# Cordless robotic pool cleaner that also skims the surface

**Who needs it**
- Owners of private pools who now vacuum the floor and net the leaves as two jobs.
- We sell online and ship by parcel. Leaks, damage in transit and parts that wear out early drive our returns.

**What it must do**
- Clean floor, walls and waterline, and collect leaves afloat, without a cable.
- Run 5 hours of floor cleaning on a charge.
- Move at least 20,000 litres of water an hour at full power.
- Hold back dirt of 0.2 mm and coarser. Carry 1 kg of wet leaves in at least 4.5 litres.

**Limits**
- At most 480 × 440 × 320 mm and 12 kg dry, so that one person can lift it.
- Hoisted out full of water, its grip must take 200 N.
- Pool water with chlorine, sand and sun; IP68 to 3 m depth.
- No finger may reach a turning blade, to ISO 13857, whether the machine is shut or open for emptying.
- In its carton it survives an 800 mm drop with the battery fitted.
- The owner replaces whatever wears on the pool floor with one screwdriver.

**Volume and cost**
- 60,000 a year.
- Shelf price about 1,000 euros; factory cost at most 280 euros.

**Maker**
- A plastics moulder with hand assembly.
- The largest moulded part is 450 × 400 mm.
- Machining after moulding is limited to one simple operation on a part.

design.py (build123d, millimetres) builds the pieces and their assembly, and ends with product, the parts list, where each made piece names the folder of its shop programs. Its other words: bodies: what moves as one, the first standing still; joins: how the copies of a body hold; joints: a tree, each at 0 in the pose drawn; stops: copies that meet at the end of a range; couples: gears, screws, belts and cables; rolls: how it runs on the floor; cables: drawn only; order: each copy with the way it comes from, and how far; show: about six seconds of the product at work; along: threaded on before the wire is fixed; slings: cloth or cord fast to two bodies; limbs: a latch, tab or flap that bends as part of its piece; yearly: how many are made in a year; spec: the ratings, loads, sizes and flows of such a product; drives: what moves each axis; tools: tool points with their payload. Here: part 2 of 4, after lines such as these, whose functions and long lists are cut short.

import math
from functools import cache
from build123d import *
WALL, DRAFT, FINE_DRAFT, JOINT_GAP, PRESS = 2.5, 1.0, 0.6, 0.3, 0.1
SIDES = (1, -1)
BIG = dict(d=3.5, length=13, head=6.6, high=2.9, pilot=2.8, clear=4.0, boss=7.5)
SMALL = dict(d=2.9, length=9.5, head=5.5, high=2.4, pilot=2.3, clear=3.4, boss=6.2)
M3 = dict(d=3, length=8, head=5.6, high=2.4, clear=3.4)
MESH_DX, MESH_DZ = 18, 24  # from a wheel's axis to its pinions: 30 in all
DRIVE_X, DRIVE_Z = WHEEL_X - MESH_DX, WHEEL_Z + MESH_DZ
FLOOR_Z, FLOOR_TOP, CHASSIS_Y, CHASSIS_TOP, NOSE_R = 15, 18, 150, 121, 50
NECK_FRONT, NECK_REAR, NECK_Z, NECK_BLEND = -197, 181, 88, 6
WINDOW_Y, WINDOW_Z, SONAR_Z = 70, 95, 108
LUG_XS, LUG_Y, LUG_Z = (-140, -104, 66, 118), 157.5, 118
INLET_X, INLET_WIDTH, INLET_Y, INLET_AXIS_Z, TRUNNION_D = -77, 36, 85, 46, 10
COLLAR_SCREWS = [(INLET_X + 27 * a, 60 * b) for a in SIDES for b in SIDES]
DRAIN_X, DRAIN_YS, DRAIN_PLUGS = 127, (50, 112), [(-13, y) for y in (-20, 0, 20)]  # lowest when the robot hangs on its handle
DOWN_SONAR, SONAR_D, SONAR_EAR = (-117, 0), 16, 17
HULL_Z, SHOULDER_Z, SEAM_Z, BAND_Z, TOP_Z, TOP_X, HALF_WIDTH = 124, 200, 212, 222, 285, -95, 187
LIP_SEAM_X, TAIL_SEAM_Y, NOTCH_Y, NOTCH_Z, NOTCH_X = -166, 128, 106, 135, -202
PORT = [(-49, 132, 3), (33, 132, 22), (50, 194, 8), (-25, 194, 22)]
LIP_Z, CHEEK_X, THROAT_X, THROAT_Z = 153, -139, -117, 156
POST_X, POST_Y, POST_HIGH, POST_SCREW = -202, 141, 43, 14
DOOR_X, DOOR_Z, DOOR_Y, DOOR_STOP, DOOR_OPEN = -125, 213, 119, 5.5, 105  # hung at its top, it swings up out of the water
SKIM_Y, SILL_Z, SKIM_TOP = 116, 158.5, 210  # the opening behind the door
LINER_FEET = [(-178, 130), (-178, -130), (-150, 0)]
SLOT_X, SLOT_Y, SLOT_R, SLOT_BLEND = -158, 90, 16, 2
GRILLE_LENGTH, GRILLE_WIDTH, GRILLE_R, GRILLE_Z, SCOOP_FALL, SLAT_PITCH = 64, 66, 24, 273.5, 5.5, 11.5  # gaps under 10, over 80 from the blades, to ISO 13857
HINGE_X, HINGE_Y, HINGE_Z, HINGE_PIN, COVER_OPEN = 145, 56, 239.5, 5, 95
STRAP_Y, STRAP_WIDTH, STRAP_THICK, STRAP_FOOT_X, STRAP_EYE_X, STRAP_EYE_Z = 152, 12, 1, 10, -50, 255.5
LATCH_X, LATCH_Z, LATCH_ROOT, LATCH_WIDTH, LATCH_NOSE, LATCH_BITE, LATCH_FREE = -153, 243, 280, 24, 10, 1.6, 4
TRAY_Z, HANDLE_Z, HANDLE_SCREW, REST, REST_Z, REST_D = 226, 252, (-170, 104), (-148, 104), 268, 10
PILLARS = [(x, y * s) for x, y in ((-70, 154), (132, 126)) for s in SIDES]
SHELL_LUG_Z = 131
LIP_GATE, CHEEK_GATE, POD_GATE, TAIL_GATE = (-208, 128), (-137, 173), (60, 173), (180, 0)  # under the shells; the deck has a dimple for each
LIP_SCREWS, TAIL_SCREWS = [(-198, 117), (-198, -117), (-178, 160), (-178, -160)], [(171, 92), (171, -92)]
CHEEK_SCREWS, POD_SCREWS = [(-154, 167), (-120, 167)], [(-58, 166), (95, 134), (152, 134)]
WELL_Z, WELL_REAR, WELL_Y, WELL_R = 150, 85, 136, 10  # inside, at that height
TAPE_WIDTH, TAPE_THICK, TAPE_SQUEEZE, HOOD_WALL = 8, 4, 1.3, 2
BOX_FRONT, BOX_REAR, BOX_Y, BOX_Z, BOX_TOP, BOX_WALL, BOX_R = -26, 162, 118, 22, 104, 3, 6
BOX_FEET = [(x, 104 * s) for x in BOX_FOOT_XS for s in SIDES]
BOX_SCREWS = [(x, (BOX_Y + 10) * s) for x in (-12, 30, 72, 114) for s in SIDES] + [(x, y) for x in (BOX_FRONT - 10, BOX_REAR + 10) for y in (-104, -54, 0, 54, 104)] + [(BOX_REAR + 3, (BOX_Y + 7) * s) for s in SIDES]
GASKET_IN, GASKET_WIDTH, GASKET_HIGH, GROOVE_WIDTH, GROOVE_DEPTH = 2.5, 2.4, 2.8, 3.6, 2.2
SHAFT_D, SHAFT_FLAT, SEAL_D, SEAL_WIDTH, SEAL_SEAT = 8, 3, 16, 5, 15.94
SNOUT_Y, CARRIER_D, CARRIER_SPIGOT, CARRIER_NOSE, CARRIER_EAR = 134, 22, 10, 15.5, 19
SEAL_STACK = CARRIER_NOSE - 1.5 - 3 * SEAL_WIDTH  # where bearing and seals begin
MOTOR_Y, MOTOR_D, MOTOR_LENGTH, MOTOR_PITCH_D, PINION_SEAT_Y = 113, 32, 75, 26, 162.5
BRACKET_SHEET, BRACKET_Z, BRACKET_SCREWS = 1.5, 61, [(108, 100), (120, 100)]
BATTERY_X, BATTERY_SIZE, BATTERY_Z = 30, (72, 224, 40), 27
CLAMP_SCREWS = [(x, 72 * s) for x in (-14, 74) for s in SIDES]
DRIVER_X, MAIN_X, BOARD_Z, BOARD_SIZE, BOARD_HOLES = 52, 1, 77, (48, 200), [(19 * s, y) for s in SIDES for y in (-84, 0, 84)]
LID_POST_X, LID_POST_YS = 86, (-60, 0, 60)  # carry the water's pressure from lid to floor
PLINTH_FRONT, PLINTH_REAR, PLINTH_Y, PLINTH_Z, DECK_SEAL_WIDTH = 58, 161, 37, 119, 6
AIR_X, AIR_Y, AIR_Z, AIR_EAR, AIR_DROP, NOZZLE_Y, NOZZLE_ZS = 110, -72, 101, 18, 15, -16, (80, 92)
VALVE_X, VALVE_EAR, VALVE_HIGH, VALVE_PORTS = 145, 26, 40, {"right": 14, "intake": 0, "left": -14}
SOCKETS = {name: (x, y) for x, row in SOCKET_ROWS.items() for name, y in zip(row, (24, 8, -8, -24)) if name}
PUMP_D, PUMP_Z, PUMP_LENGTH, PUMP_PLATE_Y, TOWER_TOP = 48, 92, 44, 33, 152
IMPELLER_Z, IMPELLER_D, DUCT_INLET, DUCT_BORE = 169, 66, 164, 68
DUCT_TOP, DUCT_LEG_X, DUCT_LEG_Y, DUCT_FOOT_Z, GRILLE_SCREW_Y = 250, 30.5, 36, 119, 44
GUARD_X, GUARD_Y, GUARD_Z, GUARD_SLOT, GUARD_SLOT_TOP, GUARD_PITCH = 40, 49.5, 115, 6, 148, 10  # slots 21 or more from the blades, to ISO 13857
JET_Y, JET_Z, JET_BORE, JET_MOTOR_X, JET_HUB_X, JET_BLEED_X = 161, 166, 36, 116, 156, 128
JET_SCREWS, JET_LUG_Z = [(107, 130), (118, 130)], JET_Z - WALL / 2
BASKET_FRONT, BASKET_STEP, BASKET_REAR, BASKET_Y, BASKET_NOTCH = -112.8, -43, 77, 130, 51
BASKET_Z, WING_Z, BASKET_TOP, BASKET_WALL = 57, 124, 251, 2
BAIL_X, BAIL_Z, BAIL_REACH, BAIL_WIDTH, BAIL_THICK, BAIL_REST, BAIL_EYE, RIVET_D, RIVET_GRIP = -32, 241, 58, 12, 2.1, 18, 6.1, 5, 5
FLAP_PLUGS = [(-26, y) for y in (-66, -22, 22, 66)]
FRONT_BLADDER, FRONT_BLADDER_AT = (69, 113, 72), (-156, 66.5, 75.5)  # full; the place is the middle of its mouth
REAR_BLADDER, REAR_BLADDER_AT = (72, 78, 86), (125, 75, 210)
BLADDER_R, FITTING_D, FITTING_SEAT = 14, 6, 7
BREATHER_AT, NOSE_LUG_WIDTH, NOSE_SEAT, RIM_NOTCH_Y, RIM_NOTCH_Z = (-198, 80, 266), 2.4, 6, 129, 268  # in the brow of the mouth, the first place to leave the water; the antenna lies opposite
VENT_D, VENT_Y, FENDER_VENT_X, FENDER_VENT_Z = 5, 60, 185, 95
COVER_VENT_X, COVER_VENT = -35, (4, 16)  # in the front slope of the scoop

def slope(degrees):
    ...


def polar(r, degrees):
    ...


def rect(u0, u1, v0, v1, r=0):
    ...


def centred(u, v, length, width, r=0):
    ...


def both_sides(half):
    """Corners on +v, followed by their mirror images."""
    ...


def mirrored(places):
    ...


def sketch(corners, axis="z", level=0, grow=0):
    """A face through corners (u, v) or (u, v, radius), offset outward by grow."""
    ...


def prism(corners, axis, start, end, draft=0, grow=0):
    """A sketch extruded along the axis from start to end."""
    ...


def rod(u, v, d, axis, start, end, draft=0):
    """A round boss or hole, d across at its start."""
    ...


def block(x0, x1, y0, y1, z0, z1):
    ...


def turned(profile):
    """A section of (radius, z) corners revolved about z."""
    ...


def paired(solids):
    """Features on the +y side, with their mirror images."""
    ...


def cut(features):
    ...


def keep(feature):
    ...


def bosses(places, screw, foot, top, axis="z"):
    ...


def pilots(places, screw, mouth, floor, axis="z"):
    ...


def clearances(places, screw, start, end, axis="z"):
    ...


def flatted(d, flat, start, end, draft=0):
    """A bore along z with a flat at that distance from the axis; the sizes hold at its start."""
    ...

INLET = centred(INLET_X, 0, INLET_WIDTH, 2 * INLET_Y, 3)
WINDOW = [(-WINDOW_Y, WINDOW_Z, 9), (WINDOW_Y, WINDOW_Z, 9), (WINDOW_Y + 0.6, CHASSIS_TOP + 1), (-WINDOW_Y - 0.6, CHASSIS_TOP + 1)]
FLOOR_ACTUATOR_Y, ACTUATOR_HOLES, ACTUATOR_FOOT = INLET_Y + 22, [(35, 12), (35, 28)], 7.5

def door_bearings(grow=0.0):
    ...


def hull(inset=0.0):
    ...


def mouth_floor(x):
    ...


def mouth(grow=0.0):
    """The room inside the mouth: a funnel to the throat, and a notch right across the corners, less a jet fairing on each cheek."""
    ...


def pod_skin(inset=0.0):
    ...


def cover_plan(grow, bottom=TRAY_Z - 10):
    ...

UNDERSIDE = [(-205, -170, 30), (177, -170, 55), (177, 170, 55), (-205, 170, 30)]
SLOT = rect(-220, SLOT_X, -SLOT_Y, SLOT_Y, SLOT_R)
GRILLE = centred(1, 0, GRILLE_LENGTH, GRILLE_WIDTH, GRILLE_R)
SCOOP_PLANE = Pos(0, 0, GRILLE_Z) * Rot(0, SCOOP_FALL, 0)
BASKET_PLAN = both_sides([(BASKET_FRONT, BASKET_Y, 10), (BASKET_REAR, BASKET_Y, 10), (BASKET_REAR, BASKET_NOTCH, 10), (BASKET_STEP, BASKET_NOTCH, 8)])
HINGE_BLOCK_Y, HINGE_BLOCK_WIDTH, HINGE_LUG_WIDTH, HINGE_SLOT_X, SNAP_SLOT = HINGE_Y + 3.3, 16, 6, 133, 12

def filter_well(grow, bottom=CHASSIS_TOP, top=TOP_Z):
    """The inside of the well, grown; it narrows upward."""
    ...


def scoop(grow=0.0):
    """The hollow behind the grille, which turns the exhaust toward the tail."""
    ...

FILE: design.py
def hinge_lugs():
    lug = [(HINGE_X - 16, HINGE_Z + 12), (HINGE_X - 6, HINGE_Z - 5.2, 3), (HINGE_X + 5, HINGE_Z - 5.2, 4), (HINGE_X + 5, HINGE_Z + 12)]
    return paired([prism(lug, "y", HINGE_Y - HINGE_LUG_WIDTH / 2, HINGE_Y + HINGE_LUG_WIDTH / 2)])


def hinge_eye():
    """Two slots side by side, one open downward and one forward, which together hold the pin all round."""
    r, edge = HINGE_PIN / 2 + 0.2, HINGE_LUG_WIDTH / 2
    x, z = HINGE_X + r, HINGE_Z + r
    return prism([(x, z, r), (x - 2 * r, z, r), (x - 2 * r, z - 12), (x, z - 12)], "y", HINGE_Y - edge, HINGE_Y), prism([(x, z, r), (x - 20, z), (x - 20, z - 2 * r), (x, z - 2 * r, r)], "y", HINGE_Y, HINGE_Y + edge)


LATCH_TIP, LATCH_THICK = LATCH_Z - 5.5, 2


def latch_eye(start):
    return prism(centred(0, LATCH_Z + 1.8, LATCH_NOSE + 1, 4), "x", start, LATCH_X + LATCH_THICK + 0.2)


def latch():
    """A tongue behind the wall of the slot, whose eye snaps over a nose in the handle."""
    tongue = prism(rect(LATCH_X, LATCH_X + LATCH_THICK, -LATCH_WIDTH / 2, LATCH_WIDTH / 2), "z", LATCH_TIP, TOP_Z, -FINE_DRAFT)
    lead_in = prism([(LATCH_X - 1, LATCH_TIP + 3), (LATCH_X + 1, LATCH_TIP), (LATCH_X - 1, LATCH_TIP)], "y", -LATCH_WIDTH, LATCH_WIDTH)
    return tongue.cut(lead_in, latch_eye(LATCH_X - 1))


def make_top_cover():
    plan = cover_plan(-JOINT_GAP) & Pos(-5.6, 0) * cover_plan(3)  # the seam is wider at the tail, where the edge swings down
    grip = prism(SLOT, "z", TOP_Z + 5, HANDLE_Z + 9, FINE_DRAFT, 2.4) & block(-181, 0, -200, 200, 0, 300)
    eye, seat = (STRAP_EYE_X, STRAP_Y), STRAP_EYE_Z
    gusset = prism(centred(*eye, 26, 1.4), "z", seat + 2, TOP_Z, -FINE_DRAFT)
    pads = paired([rod(*REST, REST_D, "z", REST_Z, TOP_Z + 5, -FINE_DRAFT), *bosses([eye], SMALL, TOP_Z, seat), gusset])
    with BuildPart() as cover:
        add(hull() & plan)
        cut(prism(SLOT, "z", TOP_Z + 6, HANDLE_Z, FINE_DRAFT, 0.2))
        fillet([edge for edge in cover.edges(Select.NEW) if edge.center().Z > REST_Z], SLOT_BLEND)
        cut(hull(WALL).cut(scoop(WALL), grip, latch(), *pads, *hinge_lugs()))
        cut([scoop(), prism(GRILLE, "z", GRILLE_Z - 12, TOP_Z + 5, -DRAFT)])
        cut(prism(centred(COVER_VENT_X, 0, *COVER_VENT, 1.5), "z", GRILLE_Z, TOP_Z, -DRAFT))
        cut(paired([rod(*REST, REST_D - 4, "z", REST_Z, REST_Z + 8, DRAFT), *pilots([eye], SMALL, seat, seat + 8.5), *hinge_eye()]))
    return cover.part


def snap_foot(outline, x, y0, y1):
    """A bridge that stands on the tray, with two barbed legs that pass through a slot at x."""
    foot, edge = TRAY_Z + WALL, SNAP_SLOT / 2
    leg = [(edge - 1.7, foot + 7.5), (edge - 0.1, foot + 7.5), (edge - 0.1, TRAY_Z), (edge + 0.8, TRAY_Z), (edge - 0.7, TRAY_Z - 3), (edge - 1.7, TRAY_Z - 3)]
    bridge = prism(outline, "y", y0, y1, FINE_DRAFT).cut(prism(rect(x - edge - 1.2, x + edge + 1.2, foot - 1, foot + 6.5), "y", y0, y1, -FINE_DRAFT))
    return [bridge, *(prism([(x + u * s, z) for u, z in leg], "y", y0, y1, FINE_DRAFT) for s in SIDES)]


def strap_length():
    """From eyelet to eyelet, taut when the cover is open."""
    eye = Vector(STRAP_EYE_X - HINGE_X, 0, STRAP_EYE_Z - HINGE_Z).rotate(Axis.Y, COVER_OPEN) + Vector(HINGE_X, 0, HINGE_Z)
    return 5 * math.ceil((eye - Vector(STRAP_FOOT_X, 0, TRAY_Z + WALL)).length / 5)


def make_cover_strap():
    """Limp webbing with an eyelet at each end, as it lies in one fold beside the well; drawn about y = 0."""
    low, high, half, t = TRAY_Z + WALL, STRAP_EYE_Z, STRAP_WIDTH / 2, STRAP_THICK
    r, end = 6, STRAP_WIDTH / 2 + 1
    fold = (strap_length() + STRAP_FOOT_X + STRAP_EYE_X - math.pi * r) / 2 + r
    band = [(STRAP_FOOT_X - end, low), (fold, low, r), (fold, low + 2 * r + 1, r), (STRAP_EYE_X + 2 * end, high, 30 + t), (STRAP_EYE_X - end, high)]
    band += [(STRAP_EYE_X - end, high - t), (STRAP_EYE_X + 2 * end, high - t, 30), (fold - t, low + 2 * r + 1 - t, r - t), (fold - t, low + t, r - t), (STRAP_FOOT_X - end, low + t)]
    with BuildPart() as strap:
        add([prism(band, "y", -half, half), rod(STRAP_FOOT_X, 0, STRAP_WIDTH - 2, "z", low, TRAY_Z + RIVET_GRIP), rod(STRAP_EYE_X, 0, 7, "z", high, high - 2)])
        cut([rod(STRAP_FOOT_X, 0, RIVET_D + 0.2, "z", low, low + 4), *clearances([(STRAP_EYE_X, 0)], SMALL, high - 3, high)])
    return strap.part


def make_cover_seal():
    """Foam tape under the cover, where the rim of the well meets it."""
    with BuildPart() as tape:
        add(filter_well((WALL + TAPE_WIDTH) / 2, TRAY_Z).cut(filter_well((WALL - TAPE_WIDTH) / 2, TRAY_Z)))
        keep(hull(WALL))
        cut(hull(WALL + TAPE_THICK))
    return tape.part


@cache
def make_right_hinge():
    x, foot, r = HINGE_SLOT_X, TRAY_Z + WALL, HINGE_PIN / 2 + 0.2
    arm = [(x - 9.5, foot), (HINGE_X - 2, foot), (HINGE_X - 0.6, HINGE_Z - 5), (HINGE_X + r, HINGE_Z - 1.5, 2), (HINGE_X + r, HINGE_Z + r, r - 0.1), (HINGE_X - r, HINGE_Z + r, r - 0.1), (HINGE_X - r, foot + 9, 1), (x - 9.5, foot + 9, 2)]
    with BuildPart() as hinge:
        add(snap_foot(arm, x, HINGE_BLOCK_Y, HINGE_BLOCK_Y + HINGE_BLOCK_WIDTH))
        add(rod(HINGE_X, HINGE_Z, HINGE_PIN, "y", HINGE_BLOCK_Y, HINGE_Y - HINGE_LUG_WIDTH / 2 - 1, FINE_DRAFT))
        chamfer(hinge.edges().group_by(Axis.Y)[0], 0.4)
    return hinge.part


def make_left_hinge():
    with BuildPart() as hinge:
        add(make_right_hinge())
        mirror(about=Plane.XZ, mode=Mode.REPLACE)
    return hinge.part


HANDLE_POCKET = both_sides([(-187, 66, 200), (-184.8, SLOT_Y + 4, 3), (SLOT_X + 14, SLOT_Y + 4, 18)])


def latch_well(grow):
    """A hollow in the handle's floor, for the finger on the latch."""
    bottom, top = LATCH_Z + WALL, HANDLE_Z + WALL
    ramp = prism([(-180, top), (-164, bottom), (SLOT_X + 20, bottom), (SLOT_X + 20, top)], "y", -LATCH_WIDTH, LATCH_WIDTH, grow=grow)
    return ramp & prism(rect(-184, LATCH_X + 6.4, -LATCH_WIDTH / 2 - 1.5, LATCH_WIDTH / 2 + 1.5), "z", LATCH_Z - 1, top, -DRAFT, grow)


def make_handle():
    (x, y), floor, edge = HANDLE_SCREW, HANDLE_Z + WALL, LATCH_X - 0.5
    ears = paired([prism([(x - 7, SLOT_Y), (REST[0] - 14, SLOT_Y - 8), (REST[0] + 7, SLOT_Y - 8, 3), (REST[0] + 7, 127, 6), (x - 3, 127, 12)], "z", floor, floor + WALL)])
    nose = [(edge - 1, LATCH_Z), (LATCH_X + LATCH_BITE, LATCH_Z), (LATCH_X + LATCH_BITE, LATCH_Z + 0.8), (edge, LATCH_Z + 3.2), (edge - 1, LATCH_Z + WALL)]
    with BuildPart() as handle:
        add([prism(HANDLE_POCKET, "z", floor + WALL / 2, end, FINE_DRAFT, 2.1) for end in (HANDLE_Z, TOP_Z)])
        keep(hull(WALL + 0.5))
        add(ears + paired([rod(*REST, REST_D, "z", REST_Z, floor + 1, -FINE_DRAFT)]) + [latch_well(WALL)])
        cut([prism(HANDLE_POCKET, "z", floor, TOP_Z, -FINE_DRAFT, -0.6), latch_well(0)])
        cut(paired([rod(*REST, REST_D - 4, "z", REST_Z, floor + WALL, DRAFT), *clearances([HANDLE_SCREW], BIG, floor - 1, floor + 4)]))
        cut(prism(rect(edge, LATCH_X + 5.8, -LATCH_WIDTH / 2 - 0.7, LATCH_WIDTH / 2 + 0.7), "z", LATCH_Z - 1, LATCH_Z + 4))  # the latch's way, which also drains the pocket
        add(prism(nose, "y", -LATCH_NOSE / 2, LATCH_NOSE / 2))
    return handle.part


POST_SPIGOT, POST_BORE, DOOR_PIN_Y, DOOR_PIN_LENGTH, SKIMMER_ACTUATOR_Y = 15, 12, -DOOR_Y + 7, 24, 137
SKIMMER_ACTUATOR_SCREWS = [(SKIMMER_ACTUATOR_Y + y, DOOR_Z - x) for x, y in ACTUATOR_HOLES]
SKIM_OPENING = rect(-SKIM_Y, SKIM_Y, SILL_Z, SKIM_TOP, 6)


def nose_lug():
    """On the back of the brow."""
    x, y, z = BREATHER_AT
    lug = prism([(x - 6, z - 4.5), (x + 5, z - 13), (x + 5, z + 5, 3), (x - 12, z + 5.2), (x - 12, z)], "y", y - NOSE_LUG_WIDTH, y)
    return lug.fuse(rod(x, z, FITTING_D + 3.2, "y", y, y - NOSE_LUG_WIDTH + NOSE_SEAT, DRAFT)) & hull(WALL + 0.5)


def liner_bosses():
    """Formed by the slides."""
    feet = bosses(LINER_FEET, BIG, mouth_floor(-160) + 2, HULL_Z) + paired([prism(rect(POST_X + 9, POST_X + POST_SCREW + 4.5, POST_Y - 4.5, POST_Y + 4.5, 3), "z", LIP_Z - WALL - 0.5, LIP_Z - 1)])
    bearings = [rod(DOOR_X, DOOR_Z, d, "y", (SKIMMER_ACTUATOR_Y - 1) * side, DOOR_Y * side, -DRAFT) for side, d in zip(SIDES, (10.4, 8.4))]
    return feet + bearings + paired([*bosses([HANDLE_SCREW], BIG, 230, HANDLE_Z), nose_lug()]) + bosses(SKIMMER_ACTUATOR_SCREWS, SMALL, CHEEK_X - 10, DOOR_X - ACTUATOR_FOOT, "x")


def make_mouth_liner():
    with BuildPart() as liner:
        add(mouth(WALL) & block(-240, THROAT_X, -220, 220, 100, 300))
        keep(hull())
        add(liner_bosses())
        cut(mouth() & block(-240, DOOR_X + DOOR_STOP, -220, 220, 100, 300))
        cut([prism(SKIM_OPENING, "x", DOOR_X, THROAT_X + 1), *pilots(SKIMMER_ACTUATOR_SCREWS, SMALL, DOOR_X - ACTUATOR_FOOT, CHEEK_X - 2, "x")])
        cut(pilots(LINER_FEET, BIG, HULL_Z, LIP_Z - WALL) + paired(pilots([HANDLE_SCREW], BIG, HANDLE_Z, HANDLE_Z - 10)))
        cut(paired([rod(POST_X, POST_Y, POST_SPIGOT + 0.3, "z", LIP_Z - 4, LIP_Z + 1), *clearances([(POST_X + POST_SCREW, POST_Y)], SMALL, LIP_Z - 4, LIP_Z + 1)]))
        cut([rod(DOOR_X, DOOR_Z, d, "y", DOOR_Y * side, SKIMMER_ACTUATOR_Y * side) for side, d in zip(SIDES, (6.5, 3.92))])
        x, y, z = BREATHER_AT
        cut(paired([rod(x, z, FITTING_D - PRESS, "y", y - NOSE_LUG_WIDTH, y - NOSE_LUG_WIDTH + NOSE_SEAT)]))
    return liner.part


def post_bore():
    return turned([(0, -6), (POST_BORE / 2, -6), (POST_BORE / 2, -1), (POST_BORE / 2 - 0.8, POST_HIGH - WALL), (0, POST_HIGH - WALL)])


def make_jet_post():
    """Stands on the mouth's floor at its origin."""
    outside = [(0, -6), (POST_SPIGOT / 2 - 0.4, -6), (POST_SPIGOT / 2, -5.6), (POST_SPIGOT / 2, -0.5), (9.6, -0.5), (8.6, 30), (7.1, 30.5), (7.1, POST_HIGH - 3.5), (8.1, POST_HIGH - 2.5), (8.1, POST_HIGH, 1), (0, POST_HIGH)]
    fin = Solid.make_loft([sketch(rect(2, 18, -3.4, 3.4, 3.3), "z", -0.5).outer_wire(), sketch(rect(2, 8.4, -1.8, 1.8, 1.7), "z", 29).outer_wire()], ruled=True)
    with BuildPart() as post:
        revolve(sketch(outside, "y"), Axis.Z)
        add(fin)
        cut((Rot(0, -DRAFT, 0) * block(-20, 30, -20, 20, -3, 0)).cut(rod(0, 0, POST_SPIGOT, "z", -7, 1)))
        cut([post_bore(), *pilots([(POST_SCREW, 0)], SMALL, -1, 8), prism(rect(8.3, 11.3, -1.4, 1.4, 1), "z", -1, 15, DRAFT)])
        cut(paired([rod(0, 35, 2.5, "y", 0, 10)]))  # nozzles, inward and outward
    return post.part


def make_sensor_window():
    """Drawn in place; the flange is bonded behind the chassis wall."""
    face, back = NECK_FRONT + 0.6, NECK_FRONT + 3.3
    with BuildPart() as window:
        add(prism(WINDOW, "x", face, back, grow=-0.2))
        add(prism(WINDOW, "x", back, back + 1.5, grow=4))
        keep(prism(rect(-90, 90, 80, CHASSIS_TOP - 0.2), "x", back + 1.5, face, DRAFT))
        cut(prism(rect(-WINDOW_Y + 3, WINDOW_Y - 3, WINDOW_Z + 3, CHASSIS_TOP - 2.5, 6), "x", back + 2, face + 2.2))
        add(rod(0, SONAR_Z, SONAR_D + 4, "x", face + 9, face + 1, -DRAFT))  # seat of the sensor
        cut(rod(0, SONAR_Z, SONAR_D + 0.1, "x", face + 2.2, face + 10, -FINE_DRAFT))
    return window.part


# Deck: closes the chassis and carries the upper body
SHELL_SCREWS = LIP_SCREWS + mirrored(CHEEK_SCREWS) + mirrored(POD_SCREWS) + TAIL_SCREWS
DECK_SCREWS = mirrored([(x, LUG_Y) for x in LUG_XS])
PILLAR_STEP, HOSE_DROP = TRAY_Z - 13, (-56, 143.2)
DECK_SEAL_X = (WELL_REAR + 2 + PLINTH_REAR) / 2
DECK_SEAL_PLAN, DECK_SEAL_HOLE = (centred(0, 0, 2 * (PLINTH_REAR - DECK_SEAL_X - inset), 2 * (PLINTH_Y - inset), 8 - inset) for inset in (0, DECK_SEAL_WIDTH))
HOOD_TOP = FRONT_BLADDER_AT[2] + FRONT_BLADDER[2] + 0.5


def bladder_hood(grow):
    """The room over a front bladder, grown."""
    hood = prism(centred(*FRONT_BLADDER_AT[:2], *FRONT_BLADDER[:2], BLADDER_R), "z", CHASSIS_TOP, HOOD_TOP + grow, DRAFT, grow - 0.2)
    return hood.fillet(9 + grow, hood.edges().group_by(Axis.Z)[-1])


def make_deck():
    top, strip = HULL_Z, NOTCH_X
    stands = [(x, y, JET_LUG_Z) for x, y in mirrored(JET_SCREWS)]
    with BuildPart() as deck:
        add(prism(UNDERSIDE, "z", CHASSIS_TOP, top, grow=3.6))
        cut(block(-220, strip, -NOTCH_Y - 6, NOTCH_Y + 6, CHASSIS_TOP, top))
        add([prism(rect(strip, strip + WALL, -y, y), "z", top, z, FINE_DRAFT) for y, z in ((NOTCH_Y + 2, NOTCH_Z + 6), (NOTCH_Y + 9, SHELL_LUG_Z - 0.5))])  # seen in the notch of the lip
        add([filter_well(WALL, top=TRAY_Z), filter_well(WALL, TRAY_Z) & hull(WALL + TAPE_THICK - TAPE_SQUEEZE), *paired([bladder_hood(HOOD_WALL)])])
        add(prism(SKIM_OPENING, "x", THROAT_X, THROAT_X + 2, -DRAFT, 4))  # the land that the mouth butts on
        add(bosses(SHELL_SCREWS, SMALL, top, SHELL_LUG_Z) + bosses(DECK_SCREWS, BIG, top, top + 9.5))
        (x, y), pillar = JET_SCREWS[0], PILLARS[2]
        add([rod(x, y, 8, "z", z, top, -FINE_DRAFT) for x, y, z in stands] + paired([prism(rect(x, pillar[0], y - 0.8, y + 0.8), "z", JET_LUG_Z - 2, top, -FINE_DRAFT)]))
        add([rod(x, y, 14.5, "z", top, PILLAR_STEP, FINE_DRAFT) for x, y in PILLARS] + bosses(PILLARS, BIG, PILLAR_STEP, TRAY_Z))
        (x, y, _), (length, width, _) = REAR_BLADDER_AT, REAR_BLADDER
        fences = [centred(x, y + (width / 2 + 1.2) * s, 40, 1.8) for s in SIDES] + [centred(x + length / 2 + 1.2, y, 1.8, 24)]
        add(paired([prism(fence, "z", top, top + 14, FINE_DRAFT) for fence in fences]))
        tongue = prism(centred(DRIVE_X, CHASSIS_Y - 1.3, CARRIER_D + 0.7, 2.4), "z", CHASSIS_TOP, DRIVE_Z + 6, FINE_DRAFT)  # shuts the notch over a carrier
        add(paired([tongue.cut(rod(DRIVE_X, DRIVE_Z, CARRIER_D + 0.4, "y", CHASSIS_Y - 5, CHASSIS_Y))]))
        cut([filter_well(0), prism(SKIM_OPENING, "x", THROAT_X - 1, THROAT_X + 5), Pos(DECK_SEAL_X, 0) * prism(DECK_SEAL_HOLE, "z", CHASSIS_TOP, top)])
        vent = rod(*FRONT_BLADDER_AT[:2], 3, "z", HOOD_TOP - 1, HOOD_TOP + HOOD_WALL)  # lets the air out as the robot sinks
        cut([*paired([bladder_hood(0), vent, rod(*HOSE_DROP, AIR_HOSE + 0.4, "z", CHASSIS_TOP, top)]), *clearances(LINER_FEET, BIG, CHASSIS_TOP, top)])
        cut([rod(x, y, 4, "z", top - 0.8, top) for x, y in mirrored([LIP_GATE, CHEEK_GATE, POD_GATE]) + [TAIL_GATE]])
        cut([rod(x, y, 9.8, "z", CHASSIS_TOP, PILLAR_STEP - WALL, FINE_DRAFT) for x, y in PILLARS] + pilots(PILLARS, BIG, TRAY_Z, PILLAR_STEP - 4) + pilots(DECK_SCREWS, BIG, CHASSIS_TOP, top + 10))
        cut(pilots(SHELL_SCREWS, SMALL, SHELL_LUG_Z, CHASSIS_TOP + 1.5))
        cut([hole for x, y, z in stands for hole in (*pilots([(x, y)], SMALL, z, z - 11), rod(x, y, 4.6, "z", CHASSIS_TOP, z - 10, FINE_DRAFT))])
    return deck.part


# The sealed box, drawn in place
BOX_PLAN = rect(BOX_FRONT, BOX_REAR, -BOX_Y, BOX_Y, BOX_R)
BOX_FLOOR, LID_TOP, FLANGE = BOX_Z + BOX_WALL, BOX_TOP + BOX_WALL, 14.5
EAR_TURN = 53  # of the carriers' screws, from +x toward +z
CARRIER_SCREWS = [(DRIVE_X + x, DRIVE_Z + z) for x, z in (polar(CARRIER_EAR, EAR_TURN + 180 * k) for k in (0, 1))]
AIR_SCREWS, VALVE_SCREWS = [(AIR_X + AIR_EAR * s, AIR_Y) for s in SIDES], mirrored([(VALVE_X, VALVE_EAR)])
SPIGOTS, VALVE_Z = [(VALVE_X, y) for y in VALVE_PORTS.values()], PLINTH_Z - BOX_WALL
DUCT_SCREWS = [(DUCT_LEG_X * a, DUCT_LEG_Y * b) for a in SIDES for b in SIDES]
PUMP_PLATE_SCREWS = [(0, PUMP_PLATE_Y * s) for s in SIDES]
TOWER_SCREWS = [(CARRIER_EAR * s, 0) for s in SIDES]
CLAMP_Z, CLAMP_SEAT, CLAMP_REAR = BATTERY_Z + BATTERY_SIZE[2], 57, LID_POST_X - 9
SOCKET_D, SOCKET_HIGH, PLUG_HIGH, O_RING_SEAT = 8, 9, 34, 1.15  # M8 connectors to IEC 61076-2-104


def box_body(grow):
    """The inside of the box, grown; its rear edge slopes up over the roller's hood."""
    chamfer_plane = Pos(DRIVE_X, 0, DRIVE_Z) * Rot(0, math.degrees(math.atan2(MESH_DZ, MESH_DX)), 0)
    return prism(BOX_PLAN, "z", BOX_TOP, BOX_FLOOR - grow, DRAFT, grow).cut(chamfer_plane * block(MOTOR_D / 2 + 2 + grow, 120, -150, 150, -150, 150))


def seal_seat(u, v, axis, face, floor):
    """The bore for a carrier, with the step for its O-ring."""
    way = math.copysign(1, floor - face)
    return [rod(u, v, CARRIER_D + 0.4, axis, face, floor, FINE_DRAFT), rod(u, v, CARRIER_D + 3.2, axis, face, face + 2.8 * way), rod(u, v, CARRIER_D + 4, axis, face, face + 0.4 * way, 45)]


def make_sealed_box():
    posts = bosses(CLAMP_SCREWS, BIG, BOX_Z + 1, CLAMP_SEAT) + bosses(BOX_FEET, BIG, BOX_Z + 1, BOX_Z + 13.5) + bosses(mirrored(BRACKET_SCREWS), BIG, BOX_Z + 1, BRACKET_Z)
    fences = [prism(centred(BATTERY_X + (BATTERY_SIZE[0] / 2 + 1.4) * s, 0, 2, 110), "z", BOX_Z + 1, BOX_FLOOR + 10, DRAFT) for s in SIDES]
    fences += paired([prism(rect(x - 1, x + 1, BATTERY_SIZE[1] / 2 + 0.2, BOX_Y + 1), "z", BOX_Z + 1, BOX_FLOOR + 22, FINE_DRAFT) for x in (BATTERY_X - 20, BATTERY_X + 20)])
    posts += [prism(plan, "z", BOX_TOP, BOX_Z + 1, -FINE_DRAFT) for y in LID_POST_YS for plan in (centred(LID_POST_X - 0.5, y, 11, 2), centred(LID_POST_X + 5, y, 2, 10))]
    snout = [rod(DRIVE_X, DRIVE_Z, CARRIER_D + 8, "y", SNOUT_Y, BOX_Y - 6, -FINE_DRAFT), *bosses(CARRIER_SCREWS, SMALL, BOX_Y - 6, SNOUT_Y, "y")]
    with BuildPart() as box:
        add([box_body(BOX_WALL), prism(BOX_PLAN, "z", BOX_TOP - BOX_WALL, BOX_TOP, grow=FLANGE), prism(BOX_PLAN, "z", BOX_TOP - BOX_WALL, BOX_TOP - 4.7, 30, 7.2)])
        add(bosses(BOX_SCREWS, BIG, BOX_TOP - 1, BOX_TOP - 12) + paired(snout))
        cut(box_body(0).cut(*posts, *fences))
        edge = GASKET_IN - (GROOVE_WIDTH - GASKET_WIDTH) / 2
        cut(prism(BOX_PLAN, "z", BOX_TOP - GROOVE_DEPTH, BOX_TOP, grow=edge + GROOVE_WIDTH).cut(prism(BOX_PLAN, "z", BOX_TOP - 5, BOX_TOP, grow=edge)))
        cut(paired([*seal_seat(DRIVE_X, DRIVE_Z, "y", SNOUT_Y, BOX_Y + 3), rod(DRIVE_X, DRIVE_Z, SHAFT_D + 3, "y", BOX_Y - 3, SNOUT_Y), *pilots(CARRIER_SCREWS, SMALL, SNOUT_Y, BOX_Y + 4, "y")]))
        cut(pilots(BOX_SCREWS, BIG, BOX_TOP, BOX_TOP - 12) + pilots(BOX_FEET, BIG, BOX_Z, BOX_Z + 11.5) + pilots(CLAMP_SCREWS, BIG, CLAMP_SEAT, BOX_FLOOR + 1))
        cut([rod(x, y, BIG["pilot"], "z", BRACKET_Z, BOX_FLOOR + 0.75 * (x - 100), FINE_DRAFT) for x, y in mirrored(BRACKET_SCREWS)])
    return box.part


def make_box_gasket():
    with BuildPart() as gasket:
        add(prism(BOX_PLAN, "z", 0, GASKET_HIGH, grow=GASKET_IN + GASKET_WIDTH))
        cut(prism(BOX_PLAN, "z", 0, GASKET_HIGH, grow=GASKET_IN))
        fillet(gasket.edges().group_by(Axis.Z)[-1], 0.8)
    return gasket.part


def plinth(inset):
    """Lifts the sockets to the deck, and stiffens the middle of the lid."""
    return prism(rect(PLINTH_FRONT, PLINTH_REAR, -PLINTH_Y, PLINTH_Y, 8), "z", PLINTH_Z - inset, BOX_TOP, -DRAFT, -inset)

def make_box_lid():
    roof = PUMP_Z + PUMP_LENGTH + 0.3
    along = [rect(BOX_FRONT - 2, end, y * s - 1.2, y * s + 1.2) for y, end in ((PLINTH_Y - 1.5, PLINTH_FRONT + 8), (LID_POST_YS[-1], BOX_REAR + 2), (88, BOX_REAR + 2)) for s in SIDES] + [rect(0, PLINTH_FRONT + 1, -1.2, 1.2)]
    across = [rect(x - 1.2, x + 1.2, -BOX_Y - 2, BOX_Y + 2) for x in (DUCT_LEG_X, LID_POST_X, AIR_X + AIR_EAR)]
    bearer = prism(centred(LID_POST_X, 0, 2.4, 2 * PLINTH_Y - 2), "z", VALVE_Z, BOX_TOP, FINE_DRAFT)  # under the plinth, on the middle post
    with BuildPart() as lid:
        add(prism(BOX_PLAN, "z", BOX_TOP, LID_TOP, grow=FLANGE))
        add(prism(BOX_PLAN, "z", BOX_TOP, BOX_TOP - 3, 8, -0.2).cut(prism(BOX_PLAN, "z", BOX_TOP - 3, BOX_TOP, grow=-2.2), block(BOX_FRONT - 1, 0, -20, 20, 0, BOX_TOP)))
        add([plinth(0), *(prism(rib, "z", LID_TOP, LID_TOP + 7.5, DRAFT) for rib in along + across)])
        add([rod(0, 0, PUMP_D + 7, "z", roof + BOX_WALL, BOX_TOP, -DRAFT), rod(0, 0, CARRIER_D + 8, "z", TOWER_TOP, roof, -FINE_DRAFT)])
        add(bosses(TOWER_SCREWS, SMALL, roof, TOWER_TOP) + bosses(DUCT_SCREWS, BIG, LID_TOP, DUCT_FOOT_Z) + bosses(PUMP_PLATE_SCREWS, SMALL, BOX_TOP, PUMP_Z))
        add(bosses(AIR_SCREWS, SMALL, BOX_TOP, AIR_Z) + bosses(AIR_SCREWS, SMALL, LID_TOP, AIR_Z + 10.5) + bosses(VALVE_SCREWS, SMALL, PLINTH_Z, VALVE_Z + 10.5))
        cut([plinth(BOX_WALL).cut(bearer), rod(0, 0, PUMP_D + 1, "z", roof, BOX_TOP, -DRAFT), rod(0, 0, 16.2, "z", roof, TOWER_TOP), *seal_seat(0, 0, "z", TOWER_TOP, roof + BOX_WALL)])
        cut(pilots(TOWER_SCREWS, SMALL, TOWER_TOP, roof + 3) + pilots(DUCT_SCREWS, BIG, DUCT_FOOT_Z, LID_TOP - 0.5) + pilots(PUMP_PLATE_SCREWS, SMALL, PUMP_Z, BOX_TOP) + clearances(BOX_SCREWS, BIG, BOX_TOP, LID_TOP))
        cut(pilots(AIR_SCREWS, SMALL, AIR_Z, AIR_Z + 8.3) + pilots(VALVE_SCREWS, SMALL, VALVE_Z, VALVE_Z + 8.3))
        cut([rod(x, y, d, "z", z, PLINTH_Z) for x, y in SOCKETS.values() for d, z in ((SOCKET_D + 0.2, VALVE_Z), (SOCKET_D + 3.8, PLINTH_Z - O_RING_SEAT))])
        cut([rod(x, y, d, "z", VALVE_Z, z) for x, y in SPIGOTS for d, z in ((SOCKET_D + 0.2, PLINTH_Z), (SOCKET_D + 3.8, VALVE_Z + O_RING_SEAT))])
    return lid.part


def make_deck_seal():
    """Shuts the suction off from the opening over the sockets; drawn about its middle."""
    with BuildPart() as seal:
        extrude(sketch(DECK_SEAL_PLAN), PAD_THICK, dir=(0, 0, 1))
        extrude(sketch(DECK_SEAL_HOLE), PAD_THICK, dir=(0, 0, 1), mode=Mode.SUBTRACT)
    return seal.part


def make_seal_carrier():
    """Holds two lip seals and, on a track's shaft, a bearing; z points out of the box from the face of its seat."""
    r, seat, lip, deep = CARRIER_D / 2, SEAL_SEAT / 2, SEAL_STACK + 3 * SEAL_WIDTH, SEAL_STACK
    section = [(seat + 0.5, -CARRIER_SPIGOT), (r - 0.8, -CARRIER_SPIGOT), (r - 0.1, 1.5 - CARRIER_SPIGOT), (r, 0), (r + 4, 0), (r + 4, WALL), (r, WALL), (r - 0.14, CARRIER_NOSE - 0.5), (r - 0.6, CARRIER_NOSE), (SHAFT_D / 2 + 1, CARRIER_NOSE), (SHAFT_D / 2 + 1, lip), (seat, lip), (seat, deep), (seat + 0.3, deep - 0.6)]
    with BuildPart() as carrier:
        with BuildSketch():
            SlotCenterToCenter(2 * CARRIER_EAR, 8)
            Circle(r, mode=Mode.SUBTRACT)
            with GridLocations(2 * CARRIER_EAR, 0, 2, 1):
                Circle(SMALL["clear"] / 2, mode=Mode.SUBTRACT)
        extrude(amount=WALL)
        revolve(sketch(section, "y"), Axis.Z)
    return carrier.part


MOTOR_HOLES = [polar(MOTOR_PITCH_D / 2, 45 + 90 * k) for k in range(4)]
BRACKET_FRONT, BRACKET_TAB, BRACKET_REACH, BRACKET_HALF, BRACKET_BEND = 102, 24, 94, 14, 1.5


@cache
def make_right_motor_bracket():
    t, r, rear = BRACKET_SHEET, BRACKET_BEND, DRIVE_X + BRACKET_HALF
    low, high = DRIVE_Z - BRACKET_HALF, DRIVE_Z + BRACKET_HALF
    angle = [(BRACKET_REACH, BRACKET_Z), (MOTOR_Y + t, BRACKET_Z, r + t), (MOTOR_Y + t, low), (MOTOR_Y, low), (MOTOR_Y, BRACKET_Z + t, r), (BRACKET_REACH, BRACKET_Z + t)]
    with BuildPart() as bracket:
        add(prism([(BRACKET_FRONT, low), (rear, low, 5), (rear, high, 5), (BRACKET_FRONT, high, 12)], "y", MOTOR_Y, MOTOR_Y + t))
        add(prism(angle, "x", BRACKET_FRONT, BRACKET_FRONT + BRACKET_TAB))
        fillet(bracket.edges().filter_by(Axis.Z).group_by(Axis.Y)[0], 2)
        cut([rod(DRIVE_X, DRIVE_Z, 16.2, "y", MOTOR_Y, MOTOR_Y + t), *clearances([(DRIVE_X + x, DRIVE_Z + z) for x, z in MOTOR_HOLES], M3, MOTOR_Y, MOTOR_Y + t, "y")])
        cut(clearances(BRACKET_SCREWS, BIG, BRACKET_Z, BRACKET_Z + t))
    return bracket.part


def make_left_motor_bracket():
    with BuildPart() as bracket:
        add(make_right_motor_bracket())
        mirror(about=Plane.XZ, mode=Mode.REPLACE)
    return bracket.part


PUMP_HOLES, PUMP_PLATE = [polar(15, 45 + 90 * k) for k in range(4)], both_sides([(-16, 17, 4), (-5, PUMP_PLATE_Y + 5, 4), (5, PUMP_PLATE_Y + 5, 4), (16, 17, 4)])


def make_pump_plate():
    with BuildPart() as plate:
        add(prism(PUMP_PLATE, "z", 0, BRACKET_SHEET))
        cut([rod(0, 0, 12, "z", 0, BRACKET_SHEET), *clearances(PUMP_HOLES, M3, 0, BRACKET_SHEET), *clearances(PUMP_PLATE_SCREWS, SMALL, 0, BRACKET_SHEET)])
    return plate.part


BATTERY_PAD, PAD_THICK = centred(0, 0, *BATTERY_SIZE[:2], 5), 3
BOARD_SCREWS = [(middle + x, y) for middle in (DRIVER_X, MAIN_X) for x, y in BOARD_HOLES]


def make_battery_pad():
    with BuildPart() as pad:
        extrude(sketch(BATTERY_PAD), PAD_THICK, dir=(0, 0, 1))
    return pad.part


def make_battery_clamp():
    top, plan = CLAMP_Z + WALL, rect(BOX_FRONT + 3, CLAMP_REAR, -104, 104, 6)
    with BuildPart() as clamp:
        add([prism(plan, "z", CLAMP_Z, top), *(rod(x, y, 13, "z", CLAMP_Z, top) for x, y in CLAMP_SCREWS)])
        add([prism(rect(BOX_FRONT + 5, CLAMP_REAR - 2, y - 0.9, y + 0.9), "z", top, top + 3, DRAFT) for y in (-84, -56, -28, 0, 28, 56, 84)])
        add([rod(x, y, 13, "z", CLAMP_Z, CLAMP_SEAT, DRAFT) for x, y in CLAMP_SCREWS] + bosses(BOARD_SCREWS, SMALL, top, BOARD_Z))
        cut([rod(x, y, 8.6, "z", top, CLAMP_SEAT + WALL, DRAFT) for x, y in CLAMP_SCREWS] + clearances(CLAMP_SCREWS, BIG, CLAMP_SEAT, top) + pilots(BOARD_SCREWS, SMALL, BOARD_Z, CLAMP_Z + 1.4))
    return clamp.part


def bare_board(length, width, holes, hole):
    with BuildPart() as board:
        with BuildSketch():
            RectangleRounded(length, width, 2)
            with Locations(*holes):
                Circle(hole / 2, mode=Mode.SUBTRACT)
        extrude(amount=BOARD_THICK)
    return board.part


BOARD_THICK, PANEL_BOARD, PANEL_BOARD_HOLES, PANEL_BOARD_X = 1.6, (92, 28), [(-41, -6), (41, -6)], 173.5


def make_driver_board():
    return bare_board(*BOARD_SIZE, BOARD_HOLES, 3.2)


def make_main_board():
    return bare_board(*BOARD_SIZE, BOARD_HOLES, 3.2)


def make_interface_board():
    return bare_board(*PANEL_BOARD, PANEL_BOARD_HOLES, 2.7)


def helicoid(inner, outer, start, sweep, pitch, level, hand=1):
    """A screw surface that is at that level in the middle of its sweep."""
    line = lambda r: Edge.make_spline([(*polar(r, start + sweep * k / 6), level + hand * pitch * sweep / 360 * (k / 6 - 0.5)) for k in range(7)])
    return Face.make_surface_from_curves(line(inner), line(outer))


IMPELLER = dict(d=IMPELLER_D, hub=24, high=18, blades=5, sweep=62, pitch=66, thick=2.2, shaft=SHAFT_D, flat=SHAFT_FLAT, seat=11)
JET_ROTOR = dict(d=JET_BORE - 1, hub=12, high=14, blades=4, sweep=76, pitch=42, thick=1.8, shaft=6, flat=2.5, seat=9)


def rotor(size, hand):
    r, high, level = size["hub"] / 2, size["high"], (size["high"] - size["thick"]) / 2 - 0.5
    sector = lambda inner, outer, level, way: Solid.extrude(helicoid(inner, outer, 0, size["sweep"], size["pitch"], level, hand), (0, 0, way))
    blade = sector(r - 0.8, size["d"] / 2, level, size["thick"])
    root = sector(r - 0.6, r + 2, level + 0.5, -2 * high) & rod(0, 0, 2 * r + 0.2, "z", 0, high, -FINE_DRAFT)  # under a blade the hub's draft is the other way
    with BuildPart() as wheel:
        revolve(sketch([(0, 0), (r, 0), (r - high * slope(DRAFT), high, 0.8), (0, high)], "y"), Axis.Z)
        with PolarLocations(0, size["blades"]):
            add([blade, root])
        cut([flatted(size["shaft"] + 0.04, size["flat"] + 0.02, size["seat"], 0, -FINE_DRAFT), rod(0, 0, size["shaft"] + 1, "z", 0, 0.5, 45)])
        cut([rod(0, 0, M3["head"] + 1.2, "z", high, size["seat"] + 2, DRAFT), *clearances([(0, 0)], M3, 0, high)])
        if r > 9:
            cut(turned([(6.2, 0), (r - 2.3, 0), (r - 2.5, high - WALL), (6.4, high - WALL)]))
    return wheel.part


def make_impeller():
    return rotor(IMPELLER, -1)


def make_right_jet_rotor():
    return rotor(JET_ROTOR, 1)


def make_left_jet_rotor():
    return rotor(JET_ROTOR, -1)


GRILLE_SCREWS = [(0, GRILLE_SCREW_Y * s) for s in SIDES]


def make_pump_duct():
    """A slotted skirt round the inlet keeps fingers from the impeller, and afloat it makes the pump draw from well under the surface. Its corners are the legs."""
    r, lean, top = DUCT_BORE / 2, slope(FINE_DRAFT), DUCT_INLET + WALL
    plate = centred(0, 0, 2 * GUARD_X, 2 * GUARD_Y, 11)
    skirt = prism(plate, "z", DUCT_INLET, GUARD_Z, FINE_DRAFT)
    slots = [centred(0, GUARD_PITCH * (k - 2.5), 100, GUARD_SLOT) for k in range(6)] + [centred(GUARD_PITCH * (k - 2), 0, GUARD_SLOT, 120) for k in range(5)]
    x, y = (GUARD_PITCH * k + GUARD_SLOT / 2 for k in (2, 2.5))  # where the outermost slots end
    leg = prism([(x, y, 7), (60, y), (60, 60), (x, 60)], "z", DUCT_FOOT_Z, DUCT_INLET, -FINE_DRAFT, (DUCT_FOOT_Z - GUARD_Z) * lean) & skirt
    hollow = prism(rect(x + 2, GUARD_X - 3, y + 2, GUARD_Y - 3, 5.5), "z", top, DUCT_FOOT_Z + WALL, FINE_DRAFT)
    core = prism(rect(-4, 4, r + WALL + 0.2, GUARD_Y - 3.2, 2.4), "z", DUCT_INLET, DUCT_TOP - WALL, FINE_DRAFT)
    with BuildPart() as duct:
        add(skirt.cut(prism(plate, "z", DUCT_INLET, GUARD_Z, -FINE_DRAFT, -3), *(prism(slot, "z", GUARD_Z, GUARD_SLOT_TOP, FINE_DRAFT) for slot in slots)))
        add([prism(plate, "z", DUCT_INLET, top), rod(0, 0, 2 * (r + WALL), "z", DUCT_INLET, DUCT_TOP, FINE_DRAFT), *paired([leg, leg.mirror(Plane.YZ)])])
        add(prism(centred(0, 0, 12, 2 * GUARD_Y - 2, 4.4), "z", DUCT_INLET, DUCT_TOP, FINE_DRAFT))
        cut(turned([(0, DUCT_INLET), (r + 1, DUCT_INLET), (r, DUCT_INLET + 1.6, 2), (r - (DUCT_TOP - DUCT_INLET) * lean, DUCT_TOP), (0, DUCT_TOP)]))
        cut(paired([hollow, hollow.mirror(Plane.YZ)]) + clearances(DUCT_SCREWS, BIG, DUCT_FOOT_Z, top))
        cut(pilots(GRILLE_SCREWS, SMALL, DUCT_TOP, DUCT_TOP - 13) + paired([core.cut(block(-5, 5, GRILLE_SCREW_Y - 3, 60, DUCT_TOP - 10, DUCT_TOP))]))
    return duct.part


def make_grille():
    above = lambda depth: SCOOP_PLANE * block(-80, 80, -80, 80, -depth, 40)
    with BuildPart() as grille:
        add([prism(GRILLE, "z", DUCT_TOP, TOP_Z, FINE_DRAFT, 2.6), prism(centred(0, 0, 9, 2 * GRILLE_SCREW_Y + 9, 4), "z", DUCT_TOP, DUCT_TOP + WALL)])
        cut([above(WALL + 0.6), prism(GRILLE, "z", DUCT_TOP - 1, TOP_Z, -FINE_DRAFT, -0.1), *clearances(GRILLE_SCREWS, SMALL, DUCT_TOP, DUCT_TOP + 4)])
        rim = above(WALL + 0.6).cut(prism(GRILLE, "z", DUCT_TOP, TOP_Z + 40, grow=-1))
        add([(prism(centred(0, SLAT_PITCH * k, 80, 3), "z", DUCT_TOP, TOP_Z, DRAFT) & prism(GRILLE, "z", DUCT_TOP, TOP_Z, grow=1)).cut(above(0), rim) for k in (-2, -1, 0, 1, 2)])
    return grille.part


JET_MOTOR_D, JET_MOTOR_HOLES, JET_BOSS_Z, JET_LEAD_X, JET_LEAD_HOLE = 22, [(0, 7), (0, -7)], JET_Z + 25, 146, 11  # the hole passes the plug


def jet_duct_end():
    """What lies ahead of the duct, which ends on the rear wall of the port."""
    (low_x, low_z, _), (high_x, high_z, _) = PORT[1:3]
    return prism([(-20, low_z), (low_x + 3.6, low_z), (high_x + 3.6, high_z), (-20, high_z)], "y", 100, 220)


def jet_tube(d):
    """Narrowest at the motor's hub."""
    return rod(JET_Y, JET_Z, d, "x", JET_HUB_X, 30, -FINE_DRAFT).fuse(rod(JET_Y, JET_Z, d, "x", JET_HUB_X, 190, -FINE_DRAFT))


@cache
def make_right_jet_duct():
    lug_x, axis = [x for x, _ in JET_SCREWS], Pos(0, JET_Y, JET_Z)
    with BuildPart() as duct:
        add([rod(JET_Y, JET_Z, JET_BORE + 3.2, "x", 190, 30, -FINE_DRAFT), rod(JET_BLEED_X, JET_Y, POST_BORE + 4.6, "z", JET_BOSS_Z, JET_Z + 10, -DRAFT), rod(JET_LEAD_X, JET_Y, JET_LEAD_HOLE + 4.4, "z", JET_BOSS_Z, JET_Z + 10, -DRAFT)])
        add(prism(rect(lug_x[0] - 5, lug_x[1] + 5, JET_SCREWS[0][1] - 5, JET_Y - 10, 2), "z", JET_LUG_Z, JET_LUG_Z + WALL))
        cut([jet_tube(JET_BORE - 0.4), jet_duct_end()])
        keep(pod_skin(WALL + 0.6).fuse(block(0, 140, 100, 220, 100, 220)))
        add(rod(JET_Y, JET_Z, JET_MOTOR_D + 1, "x", JET_HUB_X, JET_HUB_X + WALL))
        add([axis * Rot(60 * k, 0, 0) * prism(rect(JET_MOTOR_D / 2 - 1, JET_BORE / 2 + 0.6, -1, 1), "x", JET_HUB_X, JET_HUB_X + 7, DRAFT) for k in range(6)])
        # A scoop over the motor, open to the front and shut behind, brings the stream's pressure to the bleed
        add([axis * Rot(turn, 0, 0) * prism(rect(JET_MOTOR_D / 2 + 0.2, JET_BORE / 2 + 1.2, -1, 1), "x", JET_HUB_X, JET_MOTOR_X + 3, FINE_DRAFT) for turn in (60, 120)])
        add(axis * prism([polar(r, turn) for r, turn in ((JET_MOTOR_D / 2, 120), (JET_MOTOR_D / 2, 60), *((JET_BORE / 2 + 0.6, turn) for turn in (60, 90, 120)))], "x", JET_HUB_X, JET_HUB_X + WALL))
        cut(clearances([(JET_Y + y, JET_Z + z) for y, z in JET_MOTOR_HOLES], M3, JET_HUB_X, JET_HUB_X + 3, "x") + clearances(JET_SCREWS, SMALL, JET_LUG_Z, JET_LUG_Z + WALL))
        cut([rod(JET_BLEED_X, JET_Y, POST_BORE, "z", JET_Z + 12, JET_BOSS_Z), rod(JET_LEAD_X, JET_Y, JET_LEAD_HOLE, "z", JET_Z + 12, JET_BOSS_Z)])
    return duct.part


def make_left_jet_duct():
    with BuildPart() as duct:
        add(make_right_jet_duct())
        mirror(about=Plane.XZ, mode=Mode.REPLACE)
    return duct.part


# Doors, drawn about their axes
OUTPUT_D, OUTPUT_FLATS, OUTPUT_LENGTH, OUTPUT_GRIP = 6, 4, 30, 12


def door_socket(face):
    """Takes the two flats of the output of an actuator that stands at y = face."""
    floor = face - OUTPUT_LENGTH - 0.5
    bore = rod(0, 0, OUTPUT_D + 0.06, "y", floor, face) & prism(centred(0, 0, OUTPUT_FLATS + 0.06, 2 * OUTPUT_D), "y", floor, face)
    return [bore, rod(0, 0, OUTPUT_D + 1, "y", floor + OUTPUT_GRIP + 0.5, floor + OUTPUT_GRIP, 45)]


def make_skimmer_door():
    back, bottom = DOOR_STOP - 0.05, THROAT_Z + 0.6 - DOOR_Z
    hub = [(back - 1, -5), (-5, -5, 4.9), (-5, 5, 4.9), (back - 0.5, 5, 4.9), (back - 0.5, 0)]
    inner = DOOR_Y - OUTPUT_GRIP - 2.5
    with BuildPart() as door:
        add(prism([(-DOOR_Y, bottom, 3), (DOOR_Y, bottom, 3), (DOOR_Y, 0.5), (-DOOR_Y, 0.5)], "x", back - WALL, back))
        add(paired([prism(hub, "y", inner, DOOR_Y)]))
        add([prism(centred(0, z, 220, 1.6), "x", back, back + 3, DRAFT) for z in (-20, -44)])
        cut([*door_socket(SKIMMER_ACTUATOR_Y), rod(0, 0, 4.3, "y", -DOOR_Y, -inner - 2)])
    return door.part


def make_floor_door():
    """Hinged at its front edge; the rib shuts the gap behind the open door, so that nothing folds over it."""
    tail = TRUNNION_D / 2
    with BuildPart() as door:
        add(prism(rect(-tail, INLET_WIDTH - 1.2 - tail, 0.4 - INLET_Y, INLET_Y - 0.4, 3.5), "z", -WALL / 2, WALL / 2))
        add(prism(centred(0, 0, 2, 2 * INLET_Y - 12), "z", 0, 0.2 - tail, DRAFT))
        add(paired([rod(0, 0, TRUNNION_D, "y", INLET_Y + 4 - OUTPUT_GRIP - 2.5, INLET_Y + 4)]))
        cut([*door_socket(FLOOR_ACTUATOR_Y), rod(0, 0, 5.4, "y", -INLET_Y - 4, -INLET_Y + 8)])
    return door.part


def make_inlet_collar():
    z = INLET_AXIS_Z
    with BuildPart() as collar:
        add([prism(INLET, "z", z, BASKET_Z, FINE_DRAFT, WALL + 0.2), prism(centred(INLET_X, 0, INLET_WIDTH + 27, 132, 5), "z", z, z + WALL)])
        cut([prism(INLET, "z", z, BASKET_Z, FINE_DRAFT, 0.2), door_bearings(), *clearances(COLLAR_SCREWS, SMALL, z, z + WALL)])
    return collar.part


FLAP_THICK = 2


def flap(outline, plugs, wall):
    """A rubber flap under z = 0, with plugs that are pulled up through a wall."""
    with BuildPart() as sheet:
        add(prism(outline, "z", -FLAP_THICK, 0))
        with Locations(*plugs):
            add(turned([(0, 0), (1.9, 0), (1.9, wall), (2.6, wall), (1.2, wall + 3), (0, wall + 3)]))
    return sheet.part


def make_drain_flap():
    return flap(rect(-17, 15, -30, 30, 3), DRAIN_PLUGS, FLOOR_TOP - FLOOR_Z)


def make_check_flap():
    return flap(rect(-29.5, 22, -INLET_Y - 4, INLET_Y + 4, 4), FLAP_PLUGS, BASKET_WALL)


# Basket, drawn in place
MESH, MESH_LAP = 0.5, 4
SIDE_PANES, SIDE_PANE_Z = [(-97, -48), (-43, 7), (12, 62)], (133, 228)
FRONT_PANES, FRONT_PANE_Z = [(-112, -41), (-36, 36), (41, 112)], (69, 146)
REAR_PANE, REAR_PANE_WIDTH = 90.5, 50  # the same pane faces the pump, between the wings
HOOK_XS, HOOK_Z, GRIP_HIGH = (-55, 35), BASKET_TOP - 11, 18
GUIDE_X, GUIDE_YS = 83.6, (62, 119)  # ribs that bear on the rear wall of the well, and keep the basket's window on the throat
HOLD_DOWNS = mirrored([(x, y) for x in (-106, -25, 55) for y in (58, 118)])  # posts under the shut cover, which keep the lid on the basket and the basket on its collar
SKIRT_DEPTH, SKIRT_WALL, SKIRT_PLAY, SKIRT_BREAK = 8, 1.8, 0.25, 24  # round the lid's notch, outside the basket's wall; it breaks off beside the grille's ears
REAR_PANES = [*mirrored([(BASKET_REAR, REAR_PANE)]), (BASKET_STEP, 0)]


def basket_body(inset):
    step = prism(rect(BASKET_STEP - 3.5, 100, -160, 160), "z", WING_Z + inset, BASKET_Z - 10, -DRAFT, inset)
    return prism(BASKET_PLAN, "z", BASKET_TOP, BASKET_Z + inset, DRAFT, -inset).cut(step)


def make_basket():
    side = lambda corners: prism(corners, "y", BASKET_Y - 8, BASKET_Y + 1)
    front = lambda corners: prism(corners, "x", BASKET_FRONT - 4, BASKET_FRONT + 7)
    groove = [(BASKET_Y - 3, HOOK_Z - 5), (BASKET_Y - 1.3, HOOK_Z - 5), (BASKET_Y - 1.3, HOOK_Z - 1), (BASKET_Y - 3, HOOK_Z + 1.3)]  # for the lid's hooks: blind, to keep the dirt in, with a sloping roof that springs off the core
    wedge = prism([(BASKET_REAR - 3, SKIM_TOP), (GUIDE_X - 0.2, HOOK_Z), (GUIDE_X, BASKET_TOP), (BASKET_REAR - 3, BASKET_TOP)], "y", 0, BASKET_Y)
    guides = [wedge & prism(centred(BASKET_REAR, y, 20, 1.8), "z", BASKET_TOP, SKIM_TOP, FINE_DRAFT) for y in GUIDE_YS]
    with BuildPart() as basket:
        add([basket_body(0), *paired(guides)])
        add(prism(SKIM_OPENING, "x", BASKET_FRONT + 2.4, THROAT_X, DRAFT, 2.2) & filter_well(-JOINT_GAP))
        add(prism(INLET, "z", BASKET_Z, BASKET_Z - 4, DRAFT, WALL + 2.3).cut(prism(INLET, "z", BASKET_Z, BASKET_Z - 5, -8, WALL + 0.3)))
        cut(basket_body(BASKET_WALL))
        cut(paired([side(rect(*pane, *SIDE_PANE_Z, 4)) for pane in SIDE_PANES] + [prism(groove, "x", x - 7, x + 7) for x in HOOK_XS] + [rod(BAIL_X, BAIL_Z, RIVET_D + 0.1, "y", BASKET_Y - 8, BASKET_Y + 1)]))
        cut([front(rect(*pane, *FRONT_PANE_Z, 4)) for pane in FRONT_PANES] + [front(SKIM_OPENING)])
        cut([prism(rect(y - REAR_PANE_WIDTH / 2, y + REAR_PANE_WIDTH / 2, *SIDE_PANE_Z, 4), "x", x - 8, x + 1) for x, y in REAR_PANES])
        cut([prism(INLET, "z", BASKET_Z, BASKET_Z + 4), *(rod(INLET_X + x, y, 4, "z", BASKET_Z, BASKET_Z + 4) for x, y in FLAP_PLUGS)])
    return basket.part


def mesh_outline(span, height):
    return centred(0, 0, span[1] - span[0] + 2 * MESH_LAP, height[1] - height[0] + 2 * MESH_LAP, 3)


SIDE_MESH = mesh_outline((SIDE_PANES[0][0], SIDE_PANES[-1][1]), SIDE_PANE_Z)
FRONT_MESH = mesh_outline((FRONT_PANES[0][0], FRONT_PANES[-1][1]), FRONT_PANE_Z)
REAR_MESH = mesh_outline((0, REAR_PANE_WIDTH), SIDE_PANE_Z)


def mesh_panel(outline):
    with BuildPart() as panel:
        extrude(sketch(outline), MESH, dir=(0, 0, 1))
    return panel.part


def make_side_mesh():
    return mesh_panel(SIDE_MESH)


def make_front_mesh():
    return mesh_panel(FRONT_MESH)


def make_rear_mesh():
    return mesh_panel(REAR_MESH)


def make_basket_lid():
    top, inner = BASKET_TOP + BASKET_WALL, BASKET_Y - BASKET_WALL - 0.4
    hook = [(inner - 1.7, BASKET_TOP), (inner, BASKET_TOP), (inner, HOOK_Z + 0.4), (inner + 0.9, HOOK_Z - 0.8), (inner - 0.6, HOOK_Z - 4.6), (inner - 1.7, HOOK_Z - 4.6)]  # ramps both ways: the lid pulls off by its grip
    grip = centred(HOOK_XS[0], 0, 14, 2 * inner - 6, 5)
    notch = prism(rect(BASKET_STEP - 1, BASKET_REAR - 12, -BASKET_NOTCH - 1, BASKET_NOTCH + 1), "z", top, BASKET_TOP - SKIRT_DEPTH, DRAFT)
    inside = [prism(BASKET_PLAN, "z", BASKET_TOP, BASKET_TOP - SKIRT_DEPTH, -4, SKIRT_PLAY), prism(centred(0, 0, SKIRT_BREAK, 2 * BASKET_Y), "z", top, BASKET_TOP - SKIRT_DEPTH, -DRAFT)]
    skirt = (prism(BASKET_PLAN, "z", top, BASKET_TOP - SKIRT_DEPTH, FINE_DRAFT, SKIRT_PLAY + SKIRT_WALL) & notch).cut(*inside)
    post = Solid.fuse(*(prism(centred(0, 0, *size), "z", top, TOP_Z, FINE_DRAFT) for size in ((7, 1.6), (1.6, 10))))
    with BuildPart() as lid:
        add(prism(BASKET_PLAN, "z", BASKET_TOP, top))
        add(prism(BASKET_PLAN, "z", BASKET_TOP, BASKET_TOP - 3, 3, -BASKET_WALL - 0.25).cut(prism(BASKET_PLAN, "z", BASKET_TOP, BASKET_TOP - 3, grow=-BASKET_WALL - 1.9), *paired([block(x - 8, x + 8, 120, 140, 200, BASKET_TOP) for x in HOOK_XS])))
        add(paired([prism(hook, "x", x - 6, x + 6) for x in HOOK_XS]))
        add(prism(grip, "z", top, top + GRIP_HIGH, DRAFT))
        fillet(lid.edges().group_by(Axis.Z)[-1], 2)
        add([*skirt.solids(), *(Pos(x, y) * post & hull(WALL + 0.5) for x, y in HOLD_DOWNS)])
        cut(prism(grip, "z", BASKET_TOP, top + GRIP_HIGH - BASKET_WALL, DRAFT, -BASKET_WALL))
        cut(paired([rod(HOOK_XS[0], VENT_Y, VENT_D, "z", top + GRIP_HIGH, top, DRAFT)]))
    return lid.part
